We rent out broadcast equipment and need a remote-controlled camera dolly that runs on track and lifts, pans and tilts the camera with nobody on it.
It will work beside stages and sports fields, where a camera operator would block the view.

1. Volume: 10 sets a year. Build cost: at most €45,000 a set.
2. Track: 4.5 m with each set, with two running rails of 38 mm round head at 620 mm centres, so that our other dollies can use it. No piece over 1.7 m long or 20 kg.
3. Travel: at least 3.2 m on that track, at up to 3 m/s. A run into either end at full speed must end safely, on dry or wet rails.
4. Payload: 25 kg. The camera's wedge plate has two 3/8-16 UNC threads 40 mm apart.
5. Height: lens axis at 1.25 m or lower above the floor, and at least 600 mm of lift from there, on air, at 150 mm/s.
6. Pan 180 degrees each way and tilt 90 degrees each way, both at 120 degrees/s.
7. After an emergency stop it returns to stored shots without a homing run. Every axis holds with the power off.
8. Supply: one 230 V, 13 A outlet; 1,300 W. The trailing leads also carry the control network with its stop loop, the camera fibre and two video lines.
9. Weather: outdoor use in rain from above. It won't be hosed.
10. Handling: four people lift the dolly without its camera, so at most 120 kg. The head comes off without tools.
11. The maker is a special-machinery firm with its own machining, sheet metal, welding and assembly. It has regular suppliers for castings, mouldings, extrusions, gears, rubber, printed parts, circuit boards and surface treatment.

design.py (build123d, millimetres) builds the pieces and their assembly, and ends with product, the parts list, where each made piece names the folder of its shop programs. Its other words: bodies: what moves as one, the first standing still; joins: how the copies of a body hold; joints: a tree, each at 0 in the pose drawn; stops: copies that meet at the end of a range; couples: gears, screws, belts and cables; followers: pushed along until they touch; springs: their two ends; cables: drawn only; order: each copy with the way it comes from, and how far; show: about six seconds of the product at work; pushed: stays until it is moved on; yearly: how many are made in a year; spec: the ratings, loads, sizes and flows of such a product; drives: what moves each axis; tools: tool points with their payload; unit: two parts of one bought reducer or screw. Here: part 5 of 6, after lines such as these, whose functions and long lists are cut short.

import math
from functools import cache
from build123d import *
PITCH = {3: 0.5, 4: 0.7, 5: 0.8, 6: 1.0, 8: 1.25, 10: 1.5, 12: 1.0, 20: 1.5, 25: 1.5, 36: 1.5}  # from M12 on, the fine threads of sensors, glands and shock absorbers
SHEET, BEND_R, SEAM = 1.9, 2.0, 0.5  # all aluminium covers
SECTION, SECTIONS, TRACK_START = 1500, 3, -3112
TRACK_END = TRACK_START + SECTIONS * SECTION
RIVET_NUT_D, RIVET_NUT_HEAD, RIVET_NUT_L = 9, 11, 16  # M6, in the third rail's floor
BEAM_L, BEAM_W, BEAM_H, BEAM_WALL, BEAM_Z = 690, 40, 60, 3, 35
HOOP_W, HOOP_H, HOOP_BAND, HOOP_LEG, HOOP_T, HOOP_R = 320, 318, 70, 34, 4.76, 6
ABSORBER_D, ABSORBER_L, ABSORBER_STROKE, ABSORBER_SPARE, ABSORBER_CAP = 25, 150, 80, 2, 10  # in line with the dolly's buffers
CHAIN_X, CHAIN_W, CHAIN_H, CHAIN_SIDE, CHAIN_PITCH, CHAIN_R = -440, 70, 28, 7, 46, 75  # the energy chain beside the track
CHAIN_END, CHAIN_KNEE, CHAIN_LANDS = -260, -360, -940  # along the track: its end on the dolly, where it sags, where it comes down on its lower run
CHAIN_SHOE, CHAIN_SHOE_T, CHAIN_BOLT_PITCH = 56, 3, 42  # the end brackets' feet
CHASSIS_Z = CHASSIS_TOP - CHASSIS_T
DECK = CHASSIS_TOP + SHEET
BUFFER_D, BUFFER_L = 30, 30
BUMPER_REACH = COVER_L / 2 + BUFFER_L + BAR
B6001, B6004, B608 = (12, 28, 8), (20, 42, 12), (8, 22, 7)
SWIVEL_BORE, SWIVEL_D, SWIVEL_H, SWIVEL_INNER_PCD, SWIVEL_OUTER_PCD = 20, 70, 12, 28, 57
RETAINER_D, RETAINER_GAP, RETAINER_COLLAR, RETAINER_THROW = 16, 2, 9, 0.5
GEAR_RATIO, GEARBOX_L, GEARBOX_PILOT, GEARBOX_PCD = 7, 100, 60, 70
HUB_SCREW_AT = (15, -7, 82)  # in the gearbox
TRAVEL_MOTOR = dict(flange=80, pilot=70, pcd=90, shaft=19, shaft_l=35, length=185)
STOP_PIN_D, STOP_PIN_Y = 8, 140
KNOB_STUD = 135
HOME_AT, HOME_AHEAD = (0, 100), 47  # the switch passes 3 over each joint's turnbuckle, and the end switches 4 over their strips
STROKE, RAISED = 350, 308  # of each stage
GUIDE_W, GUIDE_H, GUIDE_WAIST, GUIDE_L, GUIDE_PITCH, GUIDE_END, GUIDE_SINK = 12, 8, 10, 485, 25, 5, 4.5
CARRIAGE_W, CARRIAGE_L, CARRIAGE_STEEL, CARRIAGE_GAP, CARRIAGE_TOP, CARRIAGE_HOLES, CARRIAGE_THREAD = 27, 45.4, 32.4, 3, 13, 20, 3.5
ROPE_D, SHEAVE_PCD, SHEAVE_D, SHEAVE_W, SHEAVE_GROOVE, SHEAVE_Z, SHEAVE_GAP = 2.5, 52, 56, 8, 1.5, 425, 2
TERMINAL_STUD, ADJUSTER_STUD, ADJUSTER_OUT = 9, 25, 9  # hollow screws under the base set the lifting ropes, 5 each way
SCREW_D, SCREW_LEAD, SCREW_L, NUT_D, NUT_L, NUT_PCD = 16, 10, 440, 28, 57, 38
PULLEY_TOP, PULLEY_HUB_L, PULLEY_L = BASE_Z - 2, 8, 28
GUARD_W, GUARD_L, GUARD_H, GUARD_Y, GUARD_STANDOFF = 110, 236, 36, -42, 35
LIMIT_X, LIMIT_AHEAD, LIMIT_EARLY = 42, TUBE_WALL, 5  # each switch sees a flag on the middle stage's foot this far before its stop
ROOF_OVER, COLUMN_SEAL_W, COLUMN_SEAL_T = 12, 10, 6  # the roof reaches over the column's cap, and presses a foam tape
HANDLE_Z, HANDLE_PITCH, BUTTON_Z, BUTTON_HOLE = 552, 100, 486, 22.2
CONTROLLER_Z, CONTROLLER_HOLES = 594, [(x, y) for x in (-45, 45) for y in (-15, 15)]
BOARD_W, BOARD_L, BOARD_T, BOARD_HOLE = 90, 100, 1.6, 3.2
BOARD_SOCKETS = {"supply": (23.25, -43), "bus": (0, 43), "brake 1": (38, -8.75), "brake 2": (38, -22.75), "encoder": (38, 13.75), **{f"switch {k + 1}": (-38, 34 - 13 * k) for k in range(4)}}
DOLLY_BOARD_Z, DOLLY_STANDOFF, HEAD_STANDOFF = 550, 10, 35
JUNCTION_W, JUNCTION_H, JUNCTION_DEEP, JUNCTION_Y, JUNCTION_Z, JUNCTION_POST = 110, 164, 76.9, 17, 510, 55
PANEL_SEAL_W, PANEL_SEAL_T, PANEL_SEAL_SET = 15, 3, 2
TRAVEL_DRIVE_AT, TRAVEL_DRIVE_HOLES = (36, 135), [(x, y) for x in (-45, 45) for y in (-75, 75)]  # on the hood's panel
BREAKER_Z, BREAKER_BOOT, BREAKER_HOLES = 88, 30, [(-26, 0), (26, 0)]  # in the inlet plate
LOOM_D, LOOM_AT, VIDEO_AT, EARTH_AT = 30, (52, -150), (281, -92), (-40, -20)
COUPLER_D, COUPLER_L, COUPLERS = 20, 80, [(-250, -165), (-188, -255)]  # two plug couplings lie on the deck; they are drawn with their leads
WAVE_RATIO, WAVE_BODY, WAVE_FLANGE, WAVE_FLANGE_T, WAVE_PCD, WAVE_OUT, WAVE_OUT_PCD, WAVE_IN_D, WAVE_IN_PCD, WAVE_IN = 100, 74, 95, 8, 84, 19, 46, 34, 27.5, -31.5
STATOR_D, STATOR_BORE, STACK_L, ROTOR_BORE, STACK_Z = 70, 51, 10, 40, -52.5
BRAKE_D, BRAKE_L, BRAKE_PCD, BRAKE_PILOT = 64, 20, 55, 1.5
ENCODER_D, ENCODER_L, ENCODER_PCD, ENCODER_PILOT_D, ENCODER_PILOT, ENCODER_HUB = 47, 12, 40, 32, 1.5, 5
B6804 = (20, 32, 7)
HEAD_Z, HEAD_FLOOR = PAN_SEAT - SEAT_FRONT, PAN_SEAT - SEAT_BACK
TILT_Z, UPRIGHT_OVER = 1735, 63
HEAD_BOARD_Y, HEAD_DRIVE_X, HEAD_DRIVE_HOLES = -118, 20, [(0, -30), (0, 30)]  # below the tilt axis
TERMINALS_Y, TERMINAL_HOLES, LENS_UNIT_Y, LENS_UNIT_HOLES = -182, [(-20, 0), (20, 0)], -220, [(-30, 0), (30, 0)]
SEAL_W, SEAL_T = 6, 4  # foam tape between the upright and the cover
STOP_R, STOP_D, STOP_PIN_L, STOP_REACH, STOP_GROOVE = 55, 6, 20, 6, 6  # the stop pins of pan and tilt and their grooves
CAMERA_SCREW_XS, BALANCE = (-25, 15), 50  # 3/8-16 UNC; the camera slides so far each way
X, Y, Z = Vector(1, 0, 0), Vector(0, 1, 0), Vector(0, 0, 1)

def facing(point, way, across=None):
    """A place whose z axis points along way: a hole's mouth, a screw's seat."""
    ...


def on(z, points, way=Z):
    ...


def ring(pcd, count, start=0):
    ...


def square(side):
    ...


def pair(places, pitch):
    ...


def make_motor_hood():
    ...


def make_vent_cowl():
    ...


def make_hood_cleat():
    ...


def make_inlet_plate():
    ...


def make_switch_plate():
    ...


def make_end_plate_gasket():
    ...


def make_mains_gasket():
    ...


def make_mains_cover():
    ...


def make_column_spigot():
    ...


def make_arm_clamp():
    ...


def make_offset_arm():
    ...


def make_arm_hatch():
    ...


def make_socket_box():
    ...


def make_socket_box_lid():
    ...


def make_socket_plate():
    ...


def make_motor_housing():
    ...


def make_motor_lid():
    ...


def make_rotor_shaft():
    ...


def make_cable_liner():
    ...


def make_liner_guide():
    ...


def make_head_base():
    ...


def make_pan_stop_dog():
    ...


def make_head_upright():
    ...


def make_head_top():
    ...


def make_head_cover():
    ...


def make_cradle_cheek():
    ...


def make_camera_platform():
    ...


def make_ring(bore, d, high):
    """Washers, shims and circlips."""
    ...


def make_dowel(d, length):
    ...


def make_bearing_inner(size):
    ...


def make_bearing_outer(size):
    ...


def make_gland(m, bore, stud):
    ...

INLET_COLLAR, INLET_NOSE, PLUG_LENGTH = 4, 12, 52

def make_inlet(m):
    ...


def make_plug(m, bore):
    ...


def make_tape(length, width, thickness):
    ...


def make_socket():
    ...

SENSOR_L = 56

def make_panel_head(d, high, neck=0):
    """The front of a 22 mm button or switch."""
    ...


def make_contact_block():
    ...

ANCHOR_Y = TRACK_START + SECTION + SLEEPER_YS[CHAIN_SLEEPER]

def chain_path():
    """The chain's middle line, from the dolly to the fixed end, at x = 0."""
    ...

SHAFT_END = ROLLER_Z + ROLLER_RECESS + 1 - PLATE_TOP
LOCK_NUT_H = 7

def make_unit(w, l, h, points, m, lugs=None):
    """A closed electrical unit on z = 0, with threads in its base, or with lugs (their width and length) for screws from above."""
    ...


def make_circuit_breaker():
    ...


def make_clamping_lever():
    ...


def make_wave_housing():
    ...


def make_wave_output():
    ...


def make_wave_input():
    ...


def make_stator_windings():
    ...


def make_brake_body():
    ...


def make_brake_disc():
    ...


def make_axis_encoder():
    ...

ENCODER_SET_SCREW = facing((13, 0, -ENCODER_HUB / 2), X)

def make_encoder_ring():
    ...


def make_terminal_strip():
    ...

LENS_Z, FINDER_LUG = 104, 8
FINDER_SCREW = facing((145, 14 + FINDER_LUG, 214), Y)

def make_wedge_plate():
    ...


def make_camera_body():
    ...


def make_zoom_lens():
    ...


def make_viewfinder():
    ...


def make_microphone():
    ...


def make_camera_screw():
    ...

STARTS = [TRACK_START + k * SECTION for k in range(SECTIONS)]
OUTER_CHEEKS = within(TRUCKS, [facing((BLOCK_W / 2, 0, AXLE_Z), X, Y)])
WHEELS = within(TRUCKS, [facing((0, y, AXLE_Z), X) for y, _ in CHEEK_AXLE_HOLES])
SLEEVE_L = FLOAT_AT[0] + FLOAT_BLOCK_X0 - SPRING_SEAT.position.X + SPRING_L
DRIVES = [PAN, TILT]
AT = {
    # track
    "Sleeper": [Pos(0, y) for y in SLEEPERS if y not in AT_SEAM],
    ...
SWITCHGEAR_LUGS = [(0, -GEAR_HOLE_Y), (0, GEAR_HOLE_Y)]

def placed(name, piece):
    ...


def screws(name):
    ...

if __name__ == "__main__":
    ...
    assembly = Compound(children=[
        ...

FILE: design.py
        *placed("Hood cleat", make_hood_cleat()),  # Hood cleat
        *screws("Cleat screw"),  # Cleat screw
        *placed("Motor hood", make_motor_hood()),  # Motor hood
        *placed("Vent cowl", make_vent_cowl()),  # Vent cowl
        *screws("Hood screw"),  # Hood screw
        *placed("Stop button", make_panel_head(40, 32, 18)),  # Stop button
        *placed("Stop button contacts", make_contact_block()),  # Stop button contacts
        *placed("Inlet plate", make_inlet_plate()),  # Inlet plate
        *placed("Switch plate", make_switch_plate()),  # Switch plate
        *screws("End plate screw"),  # End plate screw
        *placed("Mains gasket", make_mains_gasket()),  # Mains gasket
        *placed("End plate gasket", make_end_plate_gasket()),  # End plate gasket
        *placed("Mains inlet", make_inlet(20)),  # Mains inlet
        *placed("Mains plug", make_plug(20, 9)),  # Mains plug
        *placed("Signal inlet", make_inlet(20)),  # Signal inlet
        *placed("Signal plug", make_plug(20, 9)),  # Signal plug
        *placed("Main switch", make_panel_head(30, 22, 8)),  # Main switch
        *placed("Main switch contacts", make_contact_block()),  # Main switch contacts
        *placed("Circuit breaker", make_circuit_breaker()),  # Circuit breaker
        *screws("Breaker screw"),  # Breaker screw
        *placed("Contactor", make_unit(45, 80, 78, SWITCHGEAR_LUGS, 4, lugs=(45, 116))),  # Contactor
        *placed("Safety relay", make_unit(23, 92, 90, SWITCHGEAR_LUGS, 4, lugs=(23, 116))),  # Safety relay
        *screws("Switchgear screw"),  # Switchgear screw
        *placed("Mains cover", make_mains_cover()),  # Mains cover
        *screws("Mains cover screw"),  # Mains cover screw
        *placed("Loom gland", make_gland(36, LOOM_D + 0.5, 12)),  # Loom gland
        *placed("Deck gland", make_gland(20, 10, 10)),  # Deck gland
        *placed("Column spigot", make_column_spigot()),  # Column spigot
        *screws("Spigot screw"),  # Spigot screw
        *placed("Arm pin", make_dowel(STOP_PIN_D, 30)),  # Arm pin
        *placed("Arm clamp", make_arm_clamp()),  # Arm clamp
        *placed("Clamping lever", make_clamping_lever()),  # Clamping lever
        *placed("Offset arm", make_offset_arm()),  # Offset arm
        *placed("Pan stop pin", make_dowel(STOP_D, STOP_PIN_L)),  # Pan stop pin
        *placed("Pan stop dog", make_pan_stop_dog()),  # Pan stop dog
        *screws("Clamp bolt"),  # Clamp bolt
        *placed("Arm hatch", make_arm_hatch()),  # Arm hatch
        *screws("Hatch screw, thread lock"),  # Hatch screw, thread lock
        *placed("Socket box", make_socket_box()),  # Socket box
        *screws("Socket box screw"),  # Socket box screw
        *placed("Socket box lid", make_socket_box_lid()),  # Socket box lid
        *screws("Box lid screw"),  # Box lid screw
        *placed("Socket plate", make_socket_plate()),  # Socket plate
        *placed("Head socket", make_socket()),  # Head socket
        *placed("Head inlet", make_inlet(36)),  # Head inlet
        *placed("Head plug", make_plug(36, LOOM_D + 0.5)),  # Head plug
        *placed("Reducer housing", make_wave_housing()),  # Reducer housing
        *placed("Reducer output", make_wave_output()),  # Reducer output
        *placed("Reducer input", make_wave_input()),  # Reducer input
        *screws("Reducer screw"),  # Reducer screw
        *screws("Output screw"),  # Output screw
        *placed("Rotor shaft", make_rotor_shaft()),  # Rotor shaft
        *screws("Rotor screw"),  # Rotor screw
        *placed("Head motor rotor", make_ring(ROTOR_BORE, STATOR_BORE - 1.2, STACK_L)),  # Head motor rotor
        *placed("Head motor stator", make_ring(60, STATOR_D, STACK_L)),  # Head motor stator
        *placed("Head motor windings", make_stator_windings()),  # Head motor windings
        *placed("Motor housing", make_motor_housing()),  # Motor housing
        *screws("Motor housing screw"),  # Motor housing screw
        *placed("Motor lid", make_motor_lid()),  # Motor lid
        *screws("Motor lid screw"),  # Motor lid screw
        *placed("Rotor bearing outer ring", make_bearing_outer(B6804)),  # Rotor bearing outer ring
        *placed("Rotor bearing inner ring", make_bearing_inner(B6804)),  # Rotor bearing inner ring
        *placed("Head brake", make_brake_body()),  # Head brake
        *placed("Head brake disc", make_brake_disc()),  # Head brake disc
        *screws("Brake screw"),  # Brake screw
        *placed("Head encoder", make_axis_encoder()),  # Head encoder
        *placed("Head encoder ring", make_encoder_ring()),  # Head encoder ring
        *screws("Encoder set screw"),  # Encoder set screw
        *placed("Liner guide", make_liner_guide()),  # Liner guide
        *screws("Encoder screw"),  # Encoder screw
        *placed("Cable liner", make_cable_liner()),  # Cable liner
        *placed("Head base", make_head_base()),  # Head base
        *placed("Head upright", make_head_upright()),  # Head upright
        *screws("Upright bolt"),  # Upright bolt
        *placed("Head servo drive", make_unit(36, 50, 24, HEAD_DRIVE_HOLES, 3, lugs=(36, 70))),  # Head servo drive
        *screws("Head drive screw"),  # Head drive screw
        *placed("Lens interface", make_unit(48, 36, 20, LENS_UNIT_HOLES, 3, lugs=(70, 36))),  # Lens interface
        *placed("Terminal strip", make_terminal_strip()),  # Terminal strip
        *screws("Terminal strip screw"),  # Terminal strip screw
        *placed("Head seal", make_tape(TILT_Z + UPRIGHT_OVER - HEAD_FLOOR, SEAL_W, SEAL_T)),  # Head seal
        *placed("Head top", make_head_top()),  # Head top
        *screws("Head top screw"),  # Head top screw
        *placed("Head cover", make_head_cover()),  # Head cover
        *screws("Head cover screw"),  # Head cover screw
        *placed("Cradle cheek", make_cradle_cheek()),  # Cradle cheek
        *placed("Tilt stop pin", make_dowel(STOP_D, STOP_PIN_L)),  # Tilt stop pin
        *placed("Camera platform", make_camera_platform()),  # Camera platform
        *screws("Platform bolt"),  # Platform bolt
        *placed("Camera screw", make_camera_screw()),  # Camera screw
        *placed("Wedge plate", make_wedge_plate()),  # Wedge plate
        *placed("Camera body", make_camera_body()),  # Camera body
        *placed("Zoom lens", make_zoom_lens()),  # Zoom lens
        *placed("Viewfinder", make_viewfinder()),  # Viewfinder
        *placed("Microphone", make_microphone()),  # Microphone
        *screws("Viewfinder screw"),  # Viewfinder screw
    ])


# ================================================================ product
def every(*names):
    return [f"{name}-{k + 1}" for name in names for k in range(len(AT[name]))]


def share(k, of, *names):
    """The k-th of so many equal shares of each piece's copies."""
    return [copy for name in names for copy in every(name)[k * len(AT[name]) // of:(k + 1) * len(AT[name]) // of]]


def place_of(copy):
    name, _, number = copy.rpartition("-")
    return AT[name][int(number) - 1]


def plain(vector):
    return [round(v, 3) + 0.0 for v in vector]


def put(copies, way=None, travel=60):
    copies = every(copies) if isinstance(copies, str) and copies in AT else [copies] if isinstance(copies, str) else copies
    return {"put": copies, **({"from": plain(way), "travel": travel} if way else {})}


def fit(copies, travel=50, sense=1):
    """Steps in which each copy comes in along its own z."""
    ways = {}
    for copy in every(copies) if isinstance(copies, str) else copies:
        ways.setdefault(tuple(plain(place_of(copy).z_axis.direction * sense)), []).append(copy)
    return [put(group, Vector(way), travel) for way, group in ways.items()]


def group(name, *steps):
    return {"group": name, "steps": [s for step in steps for s in (step if isinstance(step, list) else [step])]}


def joined(a, b, how):
    return [[x, y, how] for x, y in zip(a, b)]


def threads(places, d, depth, male=False, pitch=None):
    return [{"male": male, "d": d, "pitch": pitch or PITCH[d], "from": plain(p.position), "to": plain((p * Pos(0, 0, -depth)).position)} for p in places]


def stud(d, length, top=0, pitch=None):
    return threads([Pos(0, 0, top)], d, length, True, pitch)


def bore_thread(d, length, top=0, pitch=None):
    return threads([Pos(0, 0, top)], d, length, False, pitch)


def bought(name, material, finish, grams, thread=None, **more):
    return {"bought": name, "material": material, "finish": finish, "grams": grams, **({"threads": thread} if thread else {}), **more}


PLATE, PROFILE, FOLDED, STAINLESS, ACETAL = "aluminium 6061-T6", "aluminium 6063-T6", "aluminium 5052-H32", "stainless steel 303", "acetal (POM)"
BLACK, MATT, YELLOW, BRIGHT = "#202024 anodised", "#26262a paint", "#d9a21b paint", "aluminium"
MADE = {
    (PROFILE, BRIGHT): ["Sleeper", "Joint sleeper", "Running rail", "Middle tube", "Inner tube", "Cable liner"],
    ("brass C360", "brass"): ["Pan stop dog"],
    (PROFILE, BLACK): ["Outer tube", "Column angle"],
    (PLATE, YELLOW): ["Bumper bar"],
    ("mild steel S235", "zinc steel"): ["Third rail", "Haul post"],
    ("mild steel S235", MATT): ["End beam", "Stop hoop", "Absorber lug", "Chain plate"],
    (STAINLESS, "stainless steel"): ["Wheel axle", "Pivot post", "Float post", "Idler shaft", "Sheave pin", "Rotor shaft"],
    (PLATE, BRIGHT): ["Joint cone", "Joint tongue", "End plug", "Hood cleat", "Wheel hub", "Roller hub", "Drive post", "Rope sheave", "Bearing lid", "Middle foot", "Inner foot", "Stop block", "Haul lug", "Motor housing", "Motor lid", "Column spigot"],
    (PLATE, BLACK): ["Chassis plate", "Bumper bracket", "Bogie block", "Outer cheek", "Inner cheek", "Drive plate", "Float block", "Idler arm", "Limit strip", "Column base", "Column cap", "Inlet plate", "Switch plate",
                     "Arm clamp", "Offset arm", "Socket box", "Head base", "Head upright", "Head top", "Cradle cheek", "Camera platform"],
    (FOLDED, MATT): ["Chassis cover", "Control housing", "Junction box", "Hood panel", "Motor hood", "Vent cowl", "Mains cover", "Head cover", "Arm hatch", "Socket box lid"],
    (FOLDED, BRIGHT): ["Socket plate", "Belt guard", "Switch bracket"],
    ("rubber EPDM", "black rubber"): ["Outer wiper", "Middle wiper", "Stop pad", "Mains gasket", "End plate gasket", "Junction gasket"],
    (ACETAL, "black plastic"): ["Outer cap", "Middle cap", "Liner guide"],
    ("TPU", "#d9822b plastic"): ["Wheel tyre", "Roller tyre"],
    ("FR4", "green"): ["Axis board"],
    ("spring steel", "zinc steel"): ["Pinch spring"],
}
SWIVEL = "sealed crossed roller bearing 20 x 70 x 12 with mounting holes, static 8.35 kN"
GEARBOX_NAME = f"planetary gearbox 80, {GEAR_RATIO} to 1, 65 N m, keyed shaft 20 for 2 kN across"
TRAVEL_SERVO = "servo motor 230 V 1 kW, 3.18 N m, 3000 rpm, flange 80, with brake 3.2 N m and absolute encoder"
LIFT_SERVO = "servo motor 48 V 400 W, 1.27 N m, 3000 rpm, flange 60, with brake 1.5 N m and multi-turn encoder"
BALL_SCREW = f"ball screw and nut {SCREW_D} x {SCREW_LEAD}, thread {SCREW_L} long, 10.8 kN"
THRUST_BEARING = "sealed angular contact ball bearing 7001, 12 x 28 x 8"
GUIDE = f"profile rail and carriage miniature 12, long, {GUIDE_L} long, 3.72 kN, stainless, preloaded"
ABSORBER = f"hydraulic shock absorber M25 x 1.5, stroke {ABSORBER_STROKE}, 150 J, with return spring"
CHAIN = f"energy chain {CHAIN_W} x {CHAIN_H}, pitch {CHAIN_PITCH}, radius {CHAIN_R}, gliding, with end brackets"
WAY_ENCODER = "sealed magnetic ring encoder 41 with reader, bore 15, 16384 steps, 5 V"
REDUCER = "strain wave reducer, hollow unit 20, 100 to 1, 40 N m, bore 21"
HEAD_MOTOR = "frameless torque motor 48 V, 70 x 10, bore 40, 0.75 N m, 2.1 N m peak"
HEAD_BRAKE = "spring-applied ring brake 1 N m, 24 V, 64 x 20"
HEAD_ENCODER = "hollow-shaft absolute encoder 47, bore 18, multi-turn, 5 V"
CAMERA_KIT, FINDER_KIT = "television camera with wedge plate", "eyepiece viewfinder with microphone"
STOP = "emergency stop button 22 mm, mushroom 40, twist release, 2 NC, IP65"
LIFT_SWITCH = "push button 22 mm, stainless, 24 V, IP65"
ISOLATOR = "rotary main switch 22 mm, 2 poles, 230 V 20 A, IP65"
SOCKET_THREAD, PANEL_STUD, PANEL_THREAD = stud(12, 14), stud(22, 22, pitch=1.5), bore_thread(22, 22, pitch=1.5)
CONNECTORS = {"Mains": (20, "2 poles and earth, 250 V 16 A"), "Signal": (20, "hybrid, copper and fibre"), "Head": (36, "4 poles of 25 A and 8 for signals")}
BOUGHT = {
    "Turnbuckle": bought("turnbuckle M5, body 70, hook and eye", "stainless steel 316", "stainless steel", 55),
    "Stud sleeve": bought("spacer sleeve 6.4 x 10 x 6.5", "stainless steel 304", "stainless steel", 2.4),
    "Shock absorber": bought(ABSORBER, "alloy steel", "blackened steel", 400, stud(ABSORBER_D, ABSORBER_L)),
    "Shock absorber rod": bought(ABSORBER, "alloy steel", "chrome", 70),
    "Absorber nut": bought("lock nut M25 x 1.5", "mild steel S235", "zinc steel", 25, bore_thread(ABSORBER_D, 8, 8)),
    "Energy chain lower run": bought(CHAIN, "PA6-GF30", "#2a2a30 plastic", 1100),
    "Energy chain upper run": bought(CHAIN, "PA6-GF30", "#2a2a30 plastic", 1750),
    "Switch bracket nut": {"bought": "CLINCH M4"},
    "Rivet nut": bought("blind rivet nut M6, countersunk head, sheet 1.5-4, steel", "mild steel S235", "zinc steel", 3.6, bore_thread(6, 7, 7 - RIVET_NUT_L)),
    "Bar screw": {"bought": "ISO7380 M8x30", "finish": YELLOW},
    "Harness ring": bought("cable guide ring 44, stud M5", "stainless steel 304", "stainless steel", 18, stud(5, 10)),
    "Duct bush": bought("push-in cable bushing 46, bore 40, 20 long", "PA6", "black plastic", 10),
    "Bonding nut": {"bought": "ISO4032 M5"},
    "Retainer spacer": bought("spacer ring 9 x 14 x 2", "stainless steel 304", "stainless steel", 1.4),
    "Screw key": bought("parallel key DIN 6885 B, 3 x 3 x 20", "steel C45", "bright steel", 1.4),
    "Motor key": bought("parallel key DIN 6885 B, 5 x 5 x 20", "steel C45", "bright steel", 3.9),
    "Lift motor washer": {"bought": "ISO7089 M5"},
    "Lift motor nut": {"bought": "ISO4032 M5"},
    **{name: bought("serrated flange nut DIN 6923 M6", "mild steel S235", "zinc steel", 3.3, bore_thread(6, 6, 6)) for name in ("Angle nut", "Retainer nut", "Turnbuckle nut")},
    **{name: bought("thin nut M12 x 1", "brass", "nickel", 4, bore_thread(12, 4, 4)) for name in ("Switch nut", "End switch nut")},
    "Arm pin": bought("hardened dowel pin 8 m6 x 30, steel, ISO 8734", "hardened steel, 60 HRC", "ground steel", 11.8),
    **{name: bought("hardened dowel pin 6 m6 x 20, steel, ISO 8734", "hardened steel, 60 HRC", "ground steel", 4.4) for name in ("Pan stop pin", "Tilt stop pin")},
    "Column washer": {"bought": "ISO7089 M10"},
    "Earth washer": bought("toothed lock washer DIN 6798 A M5", "stainless steel 304", "stainless steel", 0.3),
    "Earth tag": bought("crimp ring terminal M5, 2.5 mm2, for the protective earth", "copper", "tin", 1.5),
    "Bumper buffer": bought("rubber buffer 30 x 30, stud and thread M8", "rubber NR", "#b5402e rubber", 50, stud(8, 18) + bore_thread(8, 12, BUFFER_L)),
    "Drive supply": bought("potted power supply 48 V 600 W, 12.5 A, IP67, 225 x 124 x 41", "aluminium", "aluminium", 2200),
    "Logic supply": bought("potted power supply 24 V 150 W, 6.5 A, IP67, 159 x 97 x 30", "aluminium", "aluminium", 880),
    "Braking resistor": bought("braking resistor 50 ohm 200 W, aluminium case", "aluminium", "aluminium", 260),
    "Swivel outer ring": bought(SWIVEL, "bearing steel", "bright steel", 205),
    "Swivel inner ring": bought(SWIVEL, "bearing steel", "bright steel", 85, threads(on(0, ring(SWIVEL_INNER_PCD, 6), -Z), 3, SWIVEL_H)),
    "Retainer roller": bought("stud track roller KRE16 with eccentric collar, 16 x 11, M6, sealed", "bearing steel", "bright steel", 20, threads([Pos(RETAINER_THROW, 0, 16)], 6, 8, True)),
    "Wheel bearing outer ring": {"bought": "BEARING 6001"},
    "Wheel bearing inner ring": {"bought": "BEARING 6001"},
    "Wheel shim": bought("shim ring DIN 988, 12 x 18 x 1", "stainless steel 304", "stainless steel", 1.1),
    "Travel gearbox": bought(GEARBOX_NAME, "alloy steel", "black paint", 1450, threads(on(0, ring(GEARBOX_PCD, 4, 45), -Z) + on(GEARBOX_L, ring(TRAVEL_MOTOR["pcd"], 4, 45)), 6, 14)),
    "Travel gearbox output": bought(GEARBOX_NAME, "alloy steel", "bright steel", 650, threads(on(SHAFT_END, [(0, 0)], -Z), 6, 16)),
    "Travel gearbox input": bought(GEARBOX_NAME, "alloy steel", "bright steel", 240, threads([facing((HUB_SCREW_AT[0], 0.75, HUB_SCREW_AT[2]), -Y)], 5, 14)),
    "Travel motor": bought(TRAVEL_SERVO, "aluminium", "black paint", 2900),
    "Travel motor rotor": bought(TRAVEL_SERVO, "alloy steel", "bright steel", 950),
    "Roller key": bought("parallel key DIN 6885 B, 6 x 6 x 25", "steel C45", "bright steel", 7),
    **{name: bought("large washer 6.6 x 28 x 2", "stainless steel 304", "stainless steel", 9) for name in ("Roller washer", "Post washer")},
    "Pivot bush": bought("flanged bush 20 x 23 x 15, flange 30 x 2", "sintered bronze", "bronze", 15),
    "Idler bearing outer ring": {"bought": "BEARING 6004"},
    "Idler bearing inner ring": {"bought": "BEARING 6004"},
    "Idler spacer": bought("spacer sleeve 20 x 25 x 18", "stainless steel 304", "stainless steel", 24),
    "Idler circlip": bought("external circlip DIN 471, 20 x 1.2", "spring steel", "blackened steel", 1.3),
    "Way encoder ring": bought(WAY_ENCODER, "mild steel S235", "black plastic", 112, threads([facing((13.5, 0, 14), X)], 4, 6)),
    "Way encoder reader": bought(WAY_ENCODER, "zinc", "zinc", 32),
    "Arm stop pin": {"bought": "ISO2338 8x30"},
    "Spring sleeve": bought(f"spacer tube 8.4 x 12, cut to {SLEEVE_L:.0f}", "stainless steel 304", "stainless steel", 50),
    "Spring washer": bought("large washer 8.4 x 30 x 2", "stainless steel 304", "stainless steel", 10),
    "Pinch knob": bought(f"star knob 50, stainless stud M8 x {KNOB_STUD}", "stainless steel 304", "black plastic", 80, stud(8, KNOB_STUD)),
    **{name: bought("inductive proximity switch M12 x 1, 24 V, 8 mm on all metals, IP67", "brass", "nickel", 28, stud(12, SENSOR_L, SENSOR_L - HOME_AHEAD)) for name in ("Home switch", "End switch")},
    "Limit switch": bought("inductive proximity switch M12 x 1, 24 V, 4 mm on all metals, IP67", "brass", "nickel", 28, stud(12, SENSOR_L, SENSOR_L - LIMIT_AHEAD)),
    "Sheave bearing outer ring": {"bought": "BEARING 608"},
    "Sheave bearing inner ring": {"bought": "BEARING 608"},
    "Sheave spacer": bought("spacer ring 8 x 12 x 2", "stainless steel 304", "stainless steel", 1),
    "Rope terminal": bought("swaged rope terminal M5 for 2.5 mm wire rope, with thread lock", "stainless steel 316", "stainless steel", 6, stud(5, TERMINAL_STUD)),
    "Rope adjuster": bought(f"slit adjusting screw M8 x {ADJUSTER_STUD}, with swaged stop for 2.5 mm wire rope", "stainless steel 316", "stainless steel", 15, stud(8, ADJUSTER_STUD)),
    "Adjuster lock nut": {"bought": "ISO4035 M8"},
    "Rope keeper": {"bought": "ISO2338 4x16"},
    "Guide rail": bought(GUIDE, "stainless bearing steel", "ground steel", 315),
    "Guide carriage": bought(GUIDE, "stainless bearing steel", "ground steel", 54, threads(on(CARRIAGE_TOP, square(CARRIAGE_HOLES)), 3, CARRIAGE_THREAD)),
    "Column buffer": bought("rubber buffer 20 x 20, stud M6", "rubber NR", "black rubber", 14, stud(6, 12)),
    "Ball screw": bought(BALL_SCREW, "bearing steel", "bright steel", 690, stud(12, LOCK_NUT_H + 2, -2 * B6001[2])),
    "Ball nut": bought(BALL_SCREW, "bearing steel", "bright steel", 240),
    "Thrust bearing outer ring": bought(THRUST_BEARING, "bearing steel", "bright steel", 15),
    "Thrust bearing inner ring": bought(THRUST_BEARING, "bearing steel", "bright steel", 7),
    "Lock nut": bought("precision lock nut M12 x 1", "steel C45", "blackened steel", 11, bore_thread(12, LOCK_NUT_H)),
    "Screw pulley": bought("timing pulley HTD 5M, 60 teeth, 15 mm belt, bore 10 with keyway", "aluminium", "aluminium", 370, threads([facing((15, 0, -PULLEY_HUB_L / 2), X)], 4, 8.6)),
    "Motor pulley": bought("timing pulley HTD 5M, 20 teeth, 15 mm belt, bore 14 with keyway", "aluminium", "aluminium", 42, threads([facing((14, 0, -PULLEY_HUB_L / 2), X)], 4, 4.7)),
    "Lift belt": bought("timing belt HTD 5M, 15 wide, endless, 450 long, 90 teeth", "rubber CR", "black rubber", 26),
    "Lift motor": bought(LIFT_SERVO, "aluminium", "black paint", 1350),
    "Lift motor rotor": bought(LIFT_SERVO, "alloy steel", "bright steel", 450),
    "Handle": bought("bow handle 12 x 100, M5", "aluminium", "dark grey paint", 45, threads(pair([facing((0, 0, 0), -Z)], HANDLE_PITCH), 5, 11)),
    "Lift button": bought(LIFT_SWITCH, "stainless steel 304", "stainless steel", 25, PANEL_STUD),
    "Lift button contacts": bought(LIFT_SWITCH, "PA6", "black plastic", 25, PANEL_THREAD),
    "Stop button": bought(STOP, "PA6", "#c81e1e plastic", 30, PANEL_STUD),
    "Stop button contacts": bought(STOP, "PA6", "black plastic", 30, PANEL_THREAD),
    "Main switch": bought(ISOLATOR, "PA6", "black plastic", 20, PANEL_STUD),
    "Main switch contacts": bought(ISOLATOR, "PA6", "black plastic", 60, PANEL_THREAD),
    "Motion controller": bought("motion controller, 4 axes, CANopen, Ethernet and an encoder input, 24 V 5 W", "aluminium", "grey paint", 160, threads(on(0, CONTROLLER_HOLES, -Z), 4, 7)),
    "Lift servo drive": bought("servo drive 48 V, 12 A, 30 A peak, CANopen, safe torque off, shunt for 100 W", "aluminium", "blue paint", 260),
    "Travel servo drive": bought("servo drive 230 V 1 kW, 6 A, 18 A peak, CANopen, safe torque off", "aluminium", "blue paint", 1400, threads(on(0, TRAVEL_DRIVE_HOLES, -Z), 4, 7)),
    "Head servo drive": bought("servo drive 48 V, 8 A, 16 A peak, CANopen, safe torque off", "aluminium", "blue paint", 70),
    "Short standoff": bought("hexagon standoff M3 x 10, male and female", "brass", "nickel", 2, stud(3, 5) + bore_thread(3, 7, DOLLY_STANDOFF)),
    "Long standoff": bought("hexagon standoff M3 x 35, male and female", "brass", "nickel", 7, stud(3, 6) + bore_thread(3, 7, HEAD_STANDOFF)),
    "Guard standoff": bought("hexagon standoff M4 x 35, male and female", "brass", "nickel", 12, stud(4, 6) + bore_thread(4, 9, GUARD_STANDOFF)),
    "Junction spacer": bought("hexagon standoff M4 x 75, male and female", "brass", "nickel", 26, stud(4, 4.5) + bore_thread(4, 9, JUNCTION_DEEP - SHEET)),
    "Junction gland": bought("conduit gland M36 x 1.5, IP66", "PA6", "grey plastic", 30, stud(36, 12)),
    "Loom gland": bought("conduit gland M36 x 1.5, IP66", "PA6", "black plastic", 30, stud(36, 12)),
    "Junction gland nut": bought("gland lock nut M36 x 1.5", "PA6", "black plastic", 4, bore_thread(36, 5, 5)),
    **{name: bought("cable gland M20 x 1.5, IP68", "PA6", "black plastic", 10, stud(20, 10)) for name in ("Outlet gland", "Deck gland")},
    **{f"{kind} inlet": bought(f"circular panel inlet M{m}, keyed, IP67, {rating}", "brass", "nickel", 1.5 * m, stud(m, 12) + stud(m, INLET_NOSE, INLET_COLLAR + INLET_NOSE)) for kind, (m, rating) in CONNECTORS.items()},
    **{f"{kind} plug": bought(f"circular cable plug M{m}, keyed, IP67, {rating}", "PA6", "black plastic", 2 * m, bore_thread(m, INLET_NOSE - 2, INLET_COLLAR + INLET_NOSE)) for kind, (m, rating) in CONNECTORS.items()},
    "Panel seal": bought(f"self-adhesive closed-cell foam tape {PANEL_SEAL_W} x {PANEL_SEAL_T}", "foam", "black rubber", 1.5),
    "Column seal": bought(f"self-adhesive closed-cell foam tape {COLUMN_SEAL_W} x {COLUMN_SEAL_T}", "foam", "black rubber", 1.3),
    "Outlet gland nut": bought("gland lock nut M20 x 1.5", "PA6", "black plastic", 2, bore_thread(20, 5, 5)),
    "Video socket": bought("panel socket M12, coaxial, IP67", "brass", "nickel", 14, SOCKET_THREAD),
    "Video socket nut": bought("panel nut M12 x 1", "brass", "nickel", 2, bore_thread(12, 3, 3)),
    "Head socket": bought("panel socket M12, 8 poles, keyed, IP67", "brass", "black plastic", 14, SOCKET_THREAD),
    "Panel nut": {"bought": "CLINCH M4"},
    "Circuit breaker": bought("panel circuit breaker 230 V 13 A, 2 poles, with 30 mA residual current trip, sealed rocker and earth terminal", "PA6", "black plastic", 260, threads(on(0, BREAKER_HOLES, -Z), 4, 7)),
    "Contactor": bought("contactor 3 poles, 230 V 16 A, coil 24 V with suppressor", "PA6", "grey plastic", 360),
    "Safety relay": bought("two-channel safety relay 24 V, with delayed contacts", "PA6", "yellow plastic", 190),
    "Clamping lever": bought("clamping lever 63, stud M8 x 65", "stainless steel 304", "stainless steel", 90, stud(8, 65)),
    "Reducer housing": bought(REDUCER, "alloy steel", "grey steel", 938),
    "Reducer output": bought(REDUCER, "bearing steel", "bright steel", 276, threads(on(WAVE_OUT, ring(WAVE_OUT_PCD, 8)), 4, 6)),
    "Reducer input": bought(REDUCER, "alloy steel", "bright steel", 120, threads(on(WAVE_IN, ring(WAVE_IN_PCD, 6), -Z), 3, 4.5)),
    "Head motor rotor": bought(HEAD_MOTOR, "steel ring with neodymium magnets", "nickel", 55),
    "Head motor stator": bought(HEAD_MOTOR, "laminated silicon steel", "steel", 85),
    "Head motor windings": bought(HEAD_MOTOR, "copper, potted", "copper", 90),
    "Head brake": bought(HEAD_BRAKE, "mild steel S235", "zinc steel", 300, threads(on(-BRAKE_L, ring(ENCODER_PCD, 2), -Z), 3, 6)),
    "Head brake disc": bought(HEAD_BRAKE, "steel hub with linings", "black linings", 20),
    "Head encoder": bought(HEAD_ENCODER, "aluminium", "black paint", 30),
    "Head encoder ring": bought(HEAD_ENCODER, "stainless steel 430", "bright steel", 34, threads([ENCODER_SET_SCREW], 3, 4)),
    "Rotor bearing outer ring": {"bought": "BEARING 6804"},
    "Rotor bearing inner ring": {"bought": "BEARING 6804"},
    "Terminal strip": bought("terminal strip, 6 poles, 4 mm2, 450 V, 32 A", "PA6", "white plastic", 20),
    "Lens interface": bought("lens interface, CANopen to zoom and focus demand, with converter 24 V to 12 V 2 A", "aluminium", "grey paint", 60),
    "Head seal": bought(f"self-adhesive closed-cell foam tape {SEAL_W} x {SEAL_T}", "foam", "black rubber", 1),
    "Camera screw": bought("camera screw 3/8-16 UNC x 26", "stainless steel 304", "stainless steel", 35, stud(9.5, 26, pitch=1.588)),
    "Wedge plate": bought(CAMERA_KIT, "aluminium", "black paint", 1200, threads(on(0, [(x, 0) for x in CAMERA_SCREW_XS], -Z), 9.5, 12, pitch=1.588)),
    "Camera body": bought(CAMERA_KIT, "magnesium", "#3a3c42 paint", 4600, threads([facing((182, 0, LENS_Z), X)], 48, 8, pitch=1.5) + threads([FINDER_SCREW * Pos(0, 0, -FINDER_LUG)], 5, 14)),
    "Zoom lens": bought("zoom lens with zoom and focus servos, 12 V", "aluminium", "black paint", 1700, threads([facing((182, 0, LENS_Z), X)], 48, 7, True, 1.5)),
    "Viewfinder": bought(FINDER_KIT, "ABS", "#2c2c30 plastic", 650),
    "Microphone": bought(FINDER_KIT, "aluminium", "#303034 rubber", 150),
}

SHEAVE_PARTS = ("Rope sheave", "Sheave bearing outer ring")
ROTOR_PARTS = ("Reducer input", "Rotor shaft", "Rotor screw", "Head motor rotor", "Rotor bearing inner ring", "Head brake disc", "Head encoder ring", "Encoder set screw")
OUTPUT_PARTS = ("Reducer output", "Output screw", "Cable liner")
ROLLER_PARTS = ("Roller hub", "Roller tyre", "Roller washer", "Roller screw, thread lock")
NAMES = list(AT)


def between(first, last):
    return NAMES[NAMES.index(first):NAMES.index(last) + 1]


bodies = {
    "track": every(*between("Sleeper", "Stop hoop")) + share(1, 2, "Chain plate", "Chain screw"),
    **{f"absorber rod {k + 1}": share(k, 4, "Shock absorber rod") for k in range(4)},
    **{f"bogie {k + 1}": share(k, 4, "Swivel inner ring", *between("Bogie block", "Retainer roller"), "Wheel axle", "Wheel bearing inner ring", "Wheel shim") for k in range(4)},
    **{f"wheel {k + 1}": share(k, 8, "Wheel hub", "Wheel tyre", "Wheel bearing outer ring") for k in range(8)},
    "drive carrier": every(*between("Drive plate", "Travel gearbox"), "Gearbox screw", "Travel motor", "Travel motor screw", *between("Arm stop pin", "Home switch"))
    + share(1, 2, "Post washer", "Post end screw, thread lock", "Pivot bush") + ["Switch nut-1"],
    "drive roller": every("Travel gearbox output", "Roller key") + share(0, 2, *ROLLER_PARTS),
    "travel rotor": every("Travel gearbox input", "Travel motor rotor", "Hub screw"),
    "idler arm": every("Idler arm", "Idler bearing outer ring", "Way encoder reader", "Reader screw") + share(0, 2, "Pivot bush"),
    "idler roller": every("Idler shaft", "Idler bearing inner ring", "Idler spacer", "Idler circlip", "Way encoder ring", "Way encoder set screw") + share(1, 2, *ROLLER_PARTS),
    "lift screw": every("Ball screw", "Thrust bearing inner ring", "Lock nut", "Screw key", "Screw pulley") + ["Pulley set screw-1"],
    "lift rotor": every("Lift motor rotor", "Motor key", "Motor pulley") + ["Pulley set screw-2"],
    "middle stage": every("Middle tube", "Middle wiper", "Middle cap", "Middle foot", "Ball nut", "Ball nut screw", *between("Sheave bearing inner ring", "Rope keeper"))
    + share(1, 2, "Guide carriage", "Carriage screw") + share(0, 2, "Guide rail", "Guide rail screw", "Foot screw") + share(1, 3, "Cap screw, thread lock") + every("Blanking screw, thread lock")[2:],
    **{f"sheave {k + 1}": share(k, 3, *SHEAVE_PARTS) for k in range(3)},
    "inner stage": every("Inner tube", "Inner foot", "Column cap", "Haul lug", "Haul lug screw, thread lock", *between("Column spigot", "Head socket")) + every("Rope terminal")[:3] + every("Blanking screw, thread lock")[:2]
    + share(1, 2, "Guide rail", "Guide rail screw", "Foot screw") + share(2, 3, "Cap screw, thread lock") + share(0, 2, *OUTPUT_PARTS),
    "pan rotor": share(0, 2, *ROTOR_PARTS),
    "pan stop": every("Pan stop dog"),
    "tilt rotor": share(1, 2, *ROTOR_PARTS),
    "cradle": every(*between("Cradle cheek", "Viewfinder screw")) + share(1, 2, *OUTPUT_PARTS),
    "head": every(*[n for n in between("Reducer housing", "Head cover screw") if n not in ROTOR_PARTS + OUTPUT_PARTS], "Long standoff") + share(1, 2, "Axis board", "Board screw"),
}
TAKEN = {copy for copies in bodies.values() for copy in copies}
bodies["dolly"] = [copy for copy in every(*NAMES) if copy not in TAKEN]


def hinge(name, parent, place, moves=None, axis=None, **more):
    return {"name": name, "type": "hinge", "on": parent, "moves": moves or name, "at": plain(place.position), "axis": plain(axis or place.z_axis.direction), **more}


TRAVEL = [TRACK_START - (BEAM_W - HOOP_LEG) / 2 + BUMPER_REACH, TRACK_END + (BEAM_W - HOOP_LEG) / 2 - BUMPER_REACH]
TILT_FLOOR = {-180: -90, -10: -62, 10: -50, 70: -55, 90: -65, 110: -72, 130: -80, 150: -90}  # the lowest tilt from each pan angle on: the lens then clears arm and socket box by 10
LIFT = [-RAISED, STROKE - RAISED]


def wheel_steps(k):
    out = WHEELS[k].z_axis.direction
    outer, inner, shims = (share(k, 8, name) for name in ("Wheel bearing outer ring", "Wheel bearing inner ring", "Wheel shim"))
    return group(f"wheel {k + 1}", put(share(k, 8, "Wheel hub")), put(share(k, 8, "Wheel tyre"), out), put([outer[1], inner[1]], -out, 30), put(share(k, 8, "Wheel axle"), out),
                 put([outer[0], inner[0]], out, 30), put(shims[:1], out, 20), put(shims[1:], -out, 20))


def bogie_steps(k):
    out = OUTER_CHEEKS[k].z_axis.direction
    return [wheel_steps(2 * k), wheel_steps(2 * k + 1),
            group(f"outer cheek {k + 1}", put(share(k, 4, "Outer cheek")), put(share(k, 4, "Retainer spacer"), -out, 30), put(share(k, 4, "Retainer roller"), -out, 30), put(share(k, 4, "Retainer nut"), out, 30)),
            put(share(k, 4, "Inner cheek"), -out, 30), *fit(share(k, 4, "Inner cheek screw")),
            put(f"@wheel {2 * k + 1}", out, 120), put(f"@wheel {2 * k + 2}", out, 120), *fit(share(k, 4, "Axle screw")),
            put(f"@outer cheek {k + 1}", out, 80), *fit(share(k, 4, "Outer cheek screw"))]


def section_steps(k):
    mine = lambda *names: [c for c in every(*names) if STARTS[k] < place_of(c).position.Y < STARTS[k] + SECTION]
    ends = [put(share(k, SECTIONS - 1, "Joint cone", "Joint tongue"), Y, 100)] * (k < SECTIONS - 1)
    third = group(f"third rail {k + 1}", put(share(k, SECTIONS, "Third rail")), fit(share(k, SECTIONS, "Rivet nut"), 30))
    anchor = [put("Chain plate-2", -X, 80)] * (k == 1)
    return group(f"section {k + 1}", third, put(mine("Sleeper", "Joint sleeper")), put(share(k, SECTIONS, "Running rail"), Z, 80), put(f"@third rail {k + 1}", Z, 80), anchor, fit(mine("Limit strip")),
                 fit(mine("Rail screw", "Anchor screw", "Third rail screw", "Strip screw", "Turnbuckle screw")), fit(mine("Stud sleeve"), 20), ends)

def end_steps(k):
    out, nuts = Y if k else -Y, share(k, 2, "Absorber nut")
    return [group(f"end stop {k + 1}", put(share(k, 2, "End beam")), put(share(k, 2, "Stop hoop", "Absorber lug"), Z), put(share(k, 2, "Shock absorber", "Shock absorber rod"), out, 130), fit(nuts, 140)),
            *fit(share(k, 2, "End plug")), put(f"@end stop {k + 1}", out, 120), *fit(share(k, 2, "Beam screw"), 70)]


def drive_steps(k):
    """A reducer and its motor, brake and encoder go onto the head's base or upright."""
    out, mine = DRIVES[k].z_axis.direction, lambda *names: share(k, 2, *names)
    return [put(mine("Reducer housing", "Reducer output", "Reducer input"), out, 70), *fit(mine("Reducer screw")),
            group(f"rotor {k + 1}", put(mine("Rotor shaft")), put(mine("Head motor rotor"), -out, 70)), put(f"@rotor {k + 1}", -out), *fit(mine("Rotor screw"), 80),
            group(f"stator {k + 1}", put(mine("Motor housing")), put(mine("Head motor stator", "Head motor windings"), out)), put(f"@stator {k + 1}", -out, 100), *fit(mine("Motor housing screw"), 100),
            group(f"motor lid {k + 1}", put(mine("Motor lid")), put(mine("Rotor bearing outer ring", "Rotor bearing inner ring"), out, 20)),
            put(f"@motor lid {k + 1}", -out), *fit(mine("Motor lid screw")), put(mine("Head brake", "Head brake disc"), -out), *fit(mine("Brake screw")),
            put(mine("Head encoder", "Head encoder ring"), -out), *fit(mine("Encoder set screw"), 30), put(mine("Liner guide"), -out, 30), *fit(mine("Encoder screw"))]


def panel_part(head, block):
    return [*fit(head, 40), *fit(block, 30, -1)]


def earth_steps(k, travel=20):
    """A washer, a tag, and the screw or the stud's nut that clamps them."""
    stud_first, last = ([f"Bonding screw-{k - 1}"], f"Bonding nut-{k - 1}") if k in (2, 3) else ([], f"Earth screw-{max(k - 2, 1)}")
    return [step for copy in (*stud_first, f"Earth washer-{k}", f"Earth tag-{k}", last) for step in fit([copy], travel)]


pinch_drive = group(
    "pinch drive",
    group("drive roller", put("Roller hub-1"), put("Roller tyre-1", -Z, 30)), group("idler roller", put("Roller hub-2"), put("Roller tyre-2", -Z, 30)),
    group("gearbox", put(every("Travel gearbox", "Travel gearbox output", "Travel gearbox input")), put("Roller key", X, 50)),
    group("idler arm", put("Idler arm"), fit(share(0, 2, "Pivot bush"), 30, -1), put(share(0, 2, "Idler bearing outer ring", "Idler bearing inner ring"), Z), put("Idler shaft", -Z, 100),
          put("Idler spacer", Z, 70), put(share(1, 2, "Idler bearing outer ring", "Idler bearing inner ring"), Z), put("Idler circlip", Z, 40), put(every("Way encoder ring", "Way encoder reader"), Z, 30), fit("Way encoder set screw", 30), fit("Reader screw")),
    group("float block", put("Float block"), fit(share(1, 2, "Pivot bush"), 30, -1)),
    put("Drive plate"), put("Pivot post", -Z, 80), fit("Post foot screw"), put("@float block", Z, 30), fit("Float block screw"), put("Arm stop pin", Z, 40), put("Home switch", Z), fit(["Switch nut-1"], 60), put("@gearbox", Z), fit("Gearbox screw"),
    put(every("Travel motor", "Travel motor rotor"), Z), fit("Travel motor screw", 210), fit("Hub screw", 60), put("@idler arm", Z, 70), fit(["Post washer-2"], 20), fit(["Post end screw, thread lock-2"]),
    put("@drive roller", -Z), put("@idler roller", -Z), fit("Roller washer", 30), fit("Roller screw, thread lock"), fit("Spring sleeve", 120), fit("Pinch spring", 70), fit("Spring washer", 20), fit("Pinch knob", 150))


def guide_steps(k):
    """A stage's rails are screwed into their seats, and the carriages slid on."""
    return [*fit(share(k, 2, "Guide rail"), 20), *fit(share(k, 2, "Guide rail screw"), 20), *[put(share(k, 2, "Guide carriage")[n::2], -Z, 180) for n in (0, 1)]]


# Each rope is screwed into the inner stage while its other end is free, and goes into the middle tube with it. The post is screwed onto the hauling rope, and the adjusters turn about theirs: no rope is twisted.
column = group(
    "column",
    group("inner stage", put("Inner tube"), guide_steps(1), put("Inner foot", -Z), fit(share(1, 2, "Foot screw")), fit("Haul lug", 20), fit("Haul lug screw, thread lock"), fit(every("Rope terminal")[:3], 20)),
    *[group(f"sheave {k + 1}", put(share(k, 3, "Rope sheave")), fit(share(k, 3, "Sheave bearing outer ring", "Sheave bearing inner ring"), 20), fit(share(k, 3, "Sheave pin"), 20, -1), fit(share(k, 3, "Sheave spacer"), 20)) for k in range(3)],
    group("screw and nut", put(every("Ball screw", "Ball nut")), put("Middle foot", Z, 130), fit("Ball nut screw")),
    group("stages", put("Middle tube"), put("@sheave 1", Z, 120), put("@sheave 2", Z, 120), fit("Sheave screw"), put("@inner stage", -Z, 830), fit(share(1, 2, "Carriage screw"), 20),
          put("@sheave 3", -Z, 100), fit("Haul sheave screw"), fit("Rope keeper", 30, -1), guide_steps(0), put("@screw and nut", -Z, 130), fit(share(0, 2, "Foot screw"))),
    group("base", put("Column base"), *[put(share(k, 2, "Thrust bearing outer ring", "Thrust bearing inner ring"), Z) for k in (0, 1)], put("Bearing lid", Z, 30), fit("Bearing lid screw"),
          fit("Column buffer", 30), put(every("Lift motor", "Lift motor rotor"), Z), fit("Lift motor screw, thread lock", 170), fit("Lift motor washer", 20), fit("Lift motor nut", 20)),
    *[group(f"upper stop {k + 1}", put(share(k, 2, "Stop block")), fit(share(k, 2, "Stop pad"), 20)) for k in (0, 1)],
    group("haul post", put("Haul post"), fit(["Rope terminal-4"], 20)),
    *[group(f"adjuster {k + 1}", put(share(k, 2, "Rope adjuster")), put(share(k, 2, "Adjuster lock nut"), Z, 30)) for k in (0, 1)],
    put("Outer tube"), put("Column angle-1", -X), put("Column angle-2", X), fit("Angle screw"), fit("Angle nut", 20), put("@upper stop 1", Z, 140), put("@upper stop 2", Z, 140), fit("Stop block screw"),
    put("@stages", -Z, 1160), fit(share(0, 2, "Carriage screw"), 20), put("@base", -Z, 180), fit("Base screw"), put("Lock nut", -Z),
    put("@haul post", Z, 1160), fit("Haul post screw"), put("@adjuster 1", -Z, 40), put("@adjuster 2", -Z, 40),
    # the endless belt won't pass the flanges of fixed pulleys: it is laid round both, goes onto the shafts with them, and is then tightened by sliding the motor
    group("belt drive", put(every("Screw pulley", "Motor pulley")), {"put": every("Lift belt"), "in_place": "wound"}),
    put("Screw key", Y, 20), put("Motor key", -Y, 20), put("@belt drive", -Z), fit(["Pulley set screw-1"], 200), fit(["Pulley set screw-2"], 80),
    fit("Guard standoff"), put("Belt guard", -Z), fit("Guard screw"),
    put("Outer wiper", Z, 660), put("Outer cap", Z, 660), fit(share(0, 3, "Cap screw, thread lock")), put("Middle wiper", Z, 340), put("Middle cap", Z, 340), fit(share(1, 3, "Cap screw, thread lock")),
    fit("Blanking screw, thread lock", 30), fit(["Limit switch-1"], 120), fit(["Switch nut-2"], 120))

dolly = group(
    "dolly",
    put("Chassis plate"), fit("Harness ring", 20), put(every("Swivel outer ring", "Swivel inner ring"), -Z, 30), fit("Swivel screw"), put("Bogie block", -Z, 30), fit("Block screw"), *[bogie_steps(k) for k in range(4)],
    put("Bumper bracket-1", -Y, 130), put("Bumper bracket-2", -Y, 130), put("Bumper bracket-3", Y, 130), put("Bumper bracket-4", Y, 130), fit("Bracket screw"),
    put(every("Drive supply", "Logic supply", "Braking resistor"), -Z, 220), fit("Supply screw", 220), earth_steps(1, 220),
    put(every("Float post", "Drive post"), -Z, 220), fit("Post head screw"), pinch_drive, put("@pinch drive", -Z, 360), fit(["Post washer-1"], 60), fit(["Post end screw, thread lock-1"], 60),
    column, put("@column", -Z, 1230), fit("Column washer", 200), fit("Column bolt", 200),
    put("Chassis cover", Z, 1150), fit("Cover screw"), fit("Duct bush"), fit(["Chain plate-1"]), fit("Chain plate screw"),
    *[group(f"end switch {k + 1}", put(share(k, 2, "Switch bracket")), fit(share(k, 2, "Switch bracket nut"), 20), fit(share(k, 2, "End switch"), 70), fit(share(k, 2, "End switch nut"), 60)) for k in (0, 1)],
    put("@end switch 1", -Z, 100), put("@end switch 2", -Z, 100), fit("Switch bracket screw"), fit("Bumper buffer"), fit("Bumper bar"), fit("Bar screw"),
    group("inlet plate", put("Inlet plate"), fit(["End plate gasket-1"], 20), earth_steps(5), fit(every("Mains inlet", "Signal inlet"), 30), fit("Circuit breaker", 30), fit("Breaker screw")),
    group("switch plate", put("Switch plate"), fit(["End plate gasket-2"], 20), earth_steps(6), panel_part("Main switch", "Main switch contacts")),
    fit("Mains gasket", 20), earth_steps(4), put(every("Contactor", "Safety relay"), Z), fit("Switchgear screw", 110), put("@inlet plate", Z, 160), put("@switch plate", Z, 160), fit("End plate screw", 200),
    group("mains cover", put("Mains cover"), earth_steps(2)), put("@mains cover", Z, 160), fit("Mains cover screw", 20), fit(["Loom gland-1", "Deck gland-1"], 30),
    group("hood panel", put("Hood panel"), fit("Panel nut", 20), fit("Panel seal", 20), fit("Travel servo drive", 40), fit("Travel drive screw")), put("@hood panel", Z, 200), {"put": every("Panel screw"), "path": [[0, 0, 220], [0, 150, 0]]},
    fit("Hood cleat"), fit("Cleat screw"), group("motor hood", put("Motor hood"), put("Vent cowl", Y, 20), earth_steps(3), panel_part(every("Stop button")[:2], every("Stop button contacts")[:2])), put("@motor hood", Y, 200), fit("Hood screw"),
    fit(["Limit switch-2"]), fit(["Switch nut-3"]), fit("Lift servo drive"), fit("Lift drive screw, thread lock"), fit("Short standoff"), fit(["Axis board-1"]), fit(share(0, 2, "Board screw")),
    group("control housing", put("Control housing"), fit("Handle"), fit("Handle screw", 130), panel_part("Lift button", "Lift button contacts"), panel_part(every("Stop button")[2:], every("Stop button contacts")[2:]), fit("Motion controller", 130), fit("Controller screw"), fit("Column seal", 20, -1)),
    put("@control housing", -Y, 150), fit("Control housing screw", 30), fit("Junction spacer"), fit("Junction gasket", 90),
    group("junction box", put("Junction box"), fit("Junction gland", 30), fit("Junction gland nut", 20), fit("Outlet gland", 30), fit("Outlet gland nut", 20), fit("Video socket", 30), fit("Video socket nut", 20)),
    put("@junction box", X, 100), fit("Junction screw"),
    group("column top", put("Column spigot"), put("Arm pin", Z, 30), put("Column cap", -Z, 30), fit("Spigot screw")), put("@column top", Z, 40), fit(share(2, 3, "Cap screw, thread lock"), 150))

head = group(
    "head",
    group("pan drive", put("Head base"), drive_steps(0)), group("tilt drive", put("Head upright"), drive_steps(1), fit("Head servo drive"), fit("Lens interface"), fit("Head drive screw"),
                                                                fit("Terminal strip"), fit("Terminal strip screw"), fit("Long standoff"), fit(["Axis board-2"]), fit(share(1, 2, "Board screw"))),
    put("@pan drive"), put("@tilt drive", Z, 120), fit("Upright bolt"), fit("Head seal", 20), put("Head cover", Z, 400), put("Head top", Z), fit("Head top screw"), fit("Head cover screw"),
    group("socket box", put("Socket box"), fit("Socket plate", 20), fit("Head socket", 30), fit("Head inlet", 30), fit("Head plug", 30), fit("Socket box lid", 20, -1), fit("Box lid screw")),
    group("offset arm", put("Offset arm"), put("Cable liner-1", Z, 30), fit("Pan stop pin", 30), put("Arm clamp", -Z), fit("Clamp bolt", 70), fit("Clamping lever", 80), put("@socket box", -Z, 100), fit("Socket box screw")),
    put("Pan stop dog", -Z, 30), put("@offset arm", -Z, 150), fit(share(0, 2, "Output screw"), 70), put("Arm hatch", -Z, 20), fit("Hatch screw, thread lock"),
    group("cradle", put("Cradle cheek"), fit("Tilt stop pin", 20), put("Cable liner-2", Y, 30), put("Camera platform", -Y), fit("Platform bolt")), put("@cradle", -Y, 150), fit(share(1, 2, "Output screw")))


def spot(copy, x=0, y=0, z=0):
    return (place_of(copy) * Pos(x, y, z)).position


def cable(d, *way, finish="black rubber"):
    """way: points, each run of them after the name of the body that carries it."""
    body, stations = "dolly", []
    for entry in way:
        if isinstance(entry, str):
            body = entry
        else:
            stations.append((body, Vector(entry)))
    legs = [(b - a) for (_, a), (_, b) in zip(stations, stations[1:])]
    headings = [(a / a.length ** 2 + b / b.length ** 2).normalized() for a, b in zip([legs[0], *legs], [*legs, legs[-1]])]
    return {"d": d, "finish": finish, "through": [[body, plain(point), plain(heading)] for (body, point), heading in zip(stations, headings)]}


def rope(start, end, sheave, over):
    """From a terminal that stands still, over (1) or under (-1) a sheave of the middle stage, to a terminal of the inner stage."""
    a, b, centre, up = spot(start, z=10), spot(end, z=10), spot(sheave, z=B608[2] / 2), Z * over
    across = Vector(b.X - a.X, b.Y - a.Y).normalized()
    bow = [["middle stage", plain(centre + (up * math.sin(t) - across * math.cos(t)) * (SHEAVE_PCD / 2)), plain(up * math.cos(t) + across * math.sin(t))] for t in (k * math.pi / 4 for k in range(5))]
    return {"d": ROPE_D, "finish": "stainless steel", "through": [["dolly", plain(a), plain(up)], *bow, ["inner stage", plain(b), plain(-up)]]}


def trailing(k, *way):
    """One of the five cables that lie side by side in the energy chain, from its fixed end to the deck."""
    x, path = CHAIN_X + (k - 2) * 10, chain_path()
    points = [(x, p.Y, p.Z) for p in (path @ (1 - n / 64) for n in range(65))]
    tail, mouth = [(x, ANCHOR_Y + dy, 4.5) for dy in (90, 0)], (x, CHAIN_END + CHAIN_SHOE, points[-1][2] + 2)
    return cable(8, *[entry for point in [*tail, *points[1:], mouth] for entry in ("track" if point[2] < CHAIN_H else "dolly", point)], *way)


def inlet(kind, k=1):
    """Into a plug on the inlet plate, and out of its socket."""
    return [spot(f"{kind} plug-{k}", z=z) for z in (PLUG_LENGTH + 20, PLUG_LENGTH, INLET_COLLAR + INLET_NOSE + 10)], [spot(f"{kind} inlet-{k}", z=z) for z in (-12, -24)]


def coupling(k):
    """Both ends of a plug coupling on the deck."""
    x, y = COUPLERS[k]
    return [(x + s * COUPLER_L / 2, y, DECK + COUPLER_D / 2) for s in (-1, 1)]


def terminal(pole, side):
    """A pole of the head's terminal strip, from above (-1) or below (1)."""
    return spot("Terminal strip-1", 10 * pole - 35, 9.5 * side, 5)


def plug(board, name):
    """Where a lead ends on an axis board's socket."""
    return spot(f"Axis board-{board}", *BOARD_SOCKETS[name], BOARD_T + 6)


CAN_WIRE, EARTH_WIRE, MAINS_WIRE = "#6a3d9a plastic", "#b8c21e plastic", "grey plastic"
HEAD_LOOM = [spot("Loom gland-1"), (54, -150, 330), (57, -223, 549), (61, -305, 714), (100, -340, 829), (149, -345, 976), (196, -292, 1117),  # with slack for the lift's whole stroke
             "inner stage", (238, -154, 1236), (226, -84, 1302), spot("Head plug-1", z=PLUG_LENGTH + 4), spot("Head plug-1", z=INLET_COLLAR + INLET_NOSE + 10)]
HEAD_INLET_TAIL = spot("Head inlet-1", z=-12)
UNDER = CHASSIS_Z - 22  # the level of the harness under the chassis
# Supply rails
#   230 V, 13 A    energy chain, mains inlet, main switch, breaker with residual current trip; from there the logic supply, and through the contactor the travel drive and the drive supply
#   48 V, 12.5 A   drive supply: lift drive; through the head loom, 2.5 mm2, and poles 1 and 2 of the head's terminal strip the pan and tilt drives
#   24 V, 6.5 A    logic supply: controller and safety relay; through the relay's delayed contact the dolly's axis board, and by the head loom and poles 3 and 4 the head's board and the lens interface
#   12 V, 2 A      lens interface: zoom and focus servos, with their demand signals in the same lead
#   5 V, 1 A       on each axis board: processor and bus transceiver; each servo drive feeds its own axis encoder, and the controller the way encoder
# Motors           travel: travel drive, 18 A peak, 1.5 mm2; lift: lift drive, 30 A peak, 2.5 mm2; pan and tilt: a head drive each, 16 A peak, 1 mm2
# Brakes           travel and lift: the dolly's axis board, by the motor leads; pan and tilt: the head's axis board
# Encoders         each motor's to its drive; the way encoder to the controller, which stays on and counts through a stop
# Switches         home switch, two limit switches and the lift button to the dolly's axis board; the two end switches to the travel drive's limit inputs
# Track ends       over its strip, the last 0.9 m, an end switch has the drive itself brake to 1 m/s; a strip's edge is the one home, and the turnbuckles only correct the count
# Stop             the three stop buttons and the desk's loop to the safety relay, which lets the drives brake, then drops the contactor and the boards' 24 V, so that all four brakes close
# Bus              CANopen from the controller to the drives, boards and lens interface, in the head by poles 5 and 6; Ethernet from the desk, with its stop loop, past the relay to the controller
# Board plugs      one kind for each pin-out: supply JST VH; brakes, switches, encoder and bus JST XH of 2, 3, 4 and 5 poles
# Earth            from the breaker's terminal to the chassis, its cover, both end plates, the mains cover and the travel drive, and from that to the motor hood
CABLES = [
    *[rope(f"Rope adjuster-{k}", f"Rope terminal-{k}", f"Rope sheave-{k}", 1) for k in (1, 2)], rope("Rope terminal-4", "Rope terminal-3", "Rope sheave-3", -1),
    # in the energy chain: camera fibre, control, mains, return video, reference
    trailing(0, (-440, -90, 292), (-350, 50, 294), *inlet("Signal", 2)[0]),
    trailing(1, (-425, -106, 290), (-340, 10, 291), *inlet("Signal")[0]),
    trailing(2, (-410, -120, 288), (-330, -30, 288), *inlet("Mains")[0]),
    trailing(3, (-410, -160, 280), (-350, -150, 268), *coupling(0), (-140, -178, 283), (-53, -189, 283), (0, -206, 264), (120, -204, 262), (215, -192, 266), (256, -180, 300), (274, -160, 385), (278, -80, 385),
             spot("Video socket-3", z=34), spot("Video socket-3", z=8)),
    trailing(4, (-400, -178, 280), (-350, -185, 272), (-290, -200, 266), (-268, -246, 265), *coupling(1), (-60, -240, 262), (120, -218, 262), (225, -204, 266), (268, -176, 300), (284, -140, 366), (282, -40, 368),
             spot("Video socket-4", z=40), spot("Video socket-4", z=8)),
    *[cable(COUPLER_D, *coupling(k)) for k in (0, 1)],
    cable(8, *inlet("Signal", 2)[1], (-140, 84, 296), (-60, 88, 290), (-6, 66, 290), (2, 38, 256), (12, 30, UNDER), (60, -50, UNDER - 14), (72, -136, UNDER - 12), (104, -164, UNDER - 10), (140, -176, UNDER - 6), (250, -172, 190), (279, -112, 192),
          spot("Deck gland-1", z=-25), spot("Deck gland-1", z=30), (300, -30, 350), spot("Outlet gland-1", z=28), spot("Outlet gland-1", z=-20)),
    cable(8, *inlet("Signal")[1], (-140, 28, 292), (-118, 42, 312), (-112, 56, 346), (-70, 62, 358), spot("Safety relay-1", 0, 40, 89)),
    cable(8, *inlet("Mains")[1], (-142, -22, 294), (-118, -28, 318), (-90, -28, 352), (-40, -24, 360), spot("Main switch contacts-1", 0, 20, -30)),
    # mains
    cable(7, spot("Main switch contacts-1", 0, 20, -40), (-60, 40, 368), (-100, 44, 368), spot("Circuit breaker-1", 18, 18, 54), finish=MAINS_WIRE),
    cable(7, spot("Circuit breaker-1", 6, 18, 54), (-106, 38, 358), spot("Contactor-1", -12, 34, 77), finish=MAINS_WIRE),
    cable(3.5, spot("Circuit breaker-1", 28, 8, 54), (-116, 72, 338), (-100, 90, 316), (-60, 94, 308), (-15, 86, 302), (10, 50, 285), (6, 24, 250), (0, 5, UNDER + 6), spot("Earth tag-1", 19, 0, 2.5), finish=EARTH_WIRE),
    cable(3.5, spot("Circuit breaker-1", 30, 12, 54), (-118, 76, 356), (-122, 96, 348), spot("Earth tag-2", 19, 0, 2.5), finish=EARTH_WIRE),
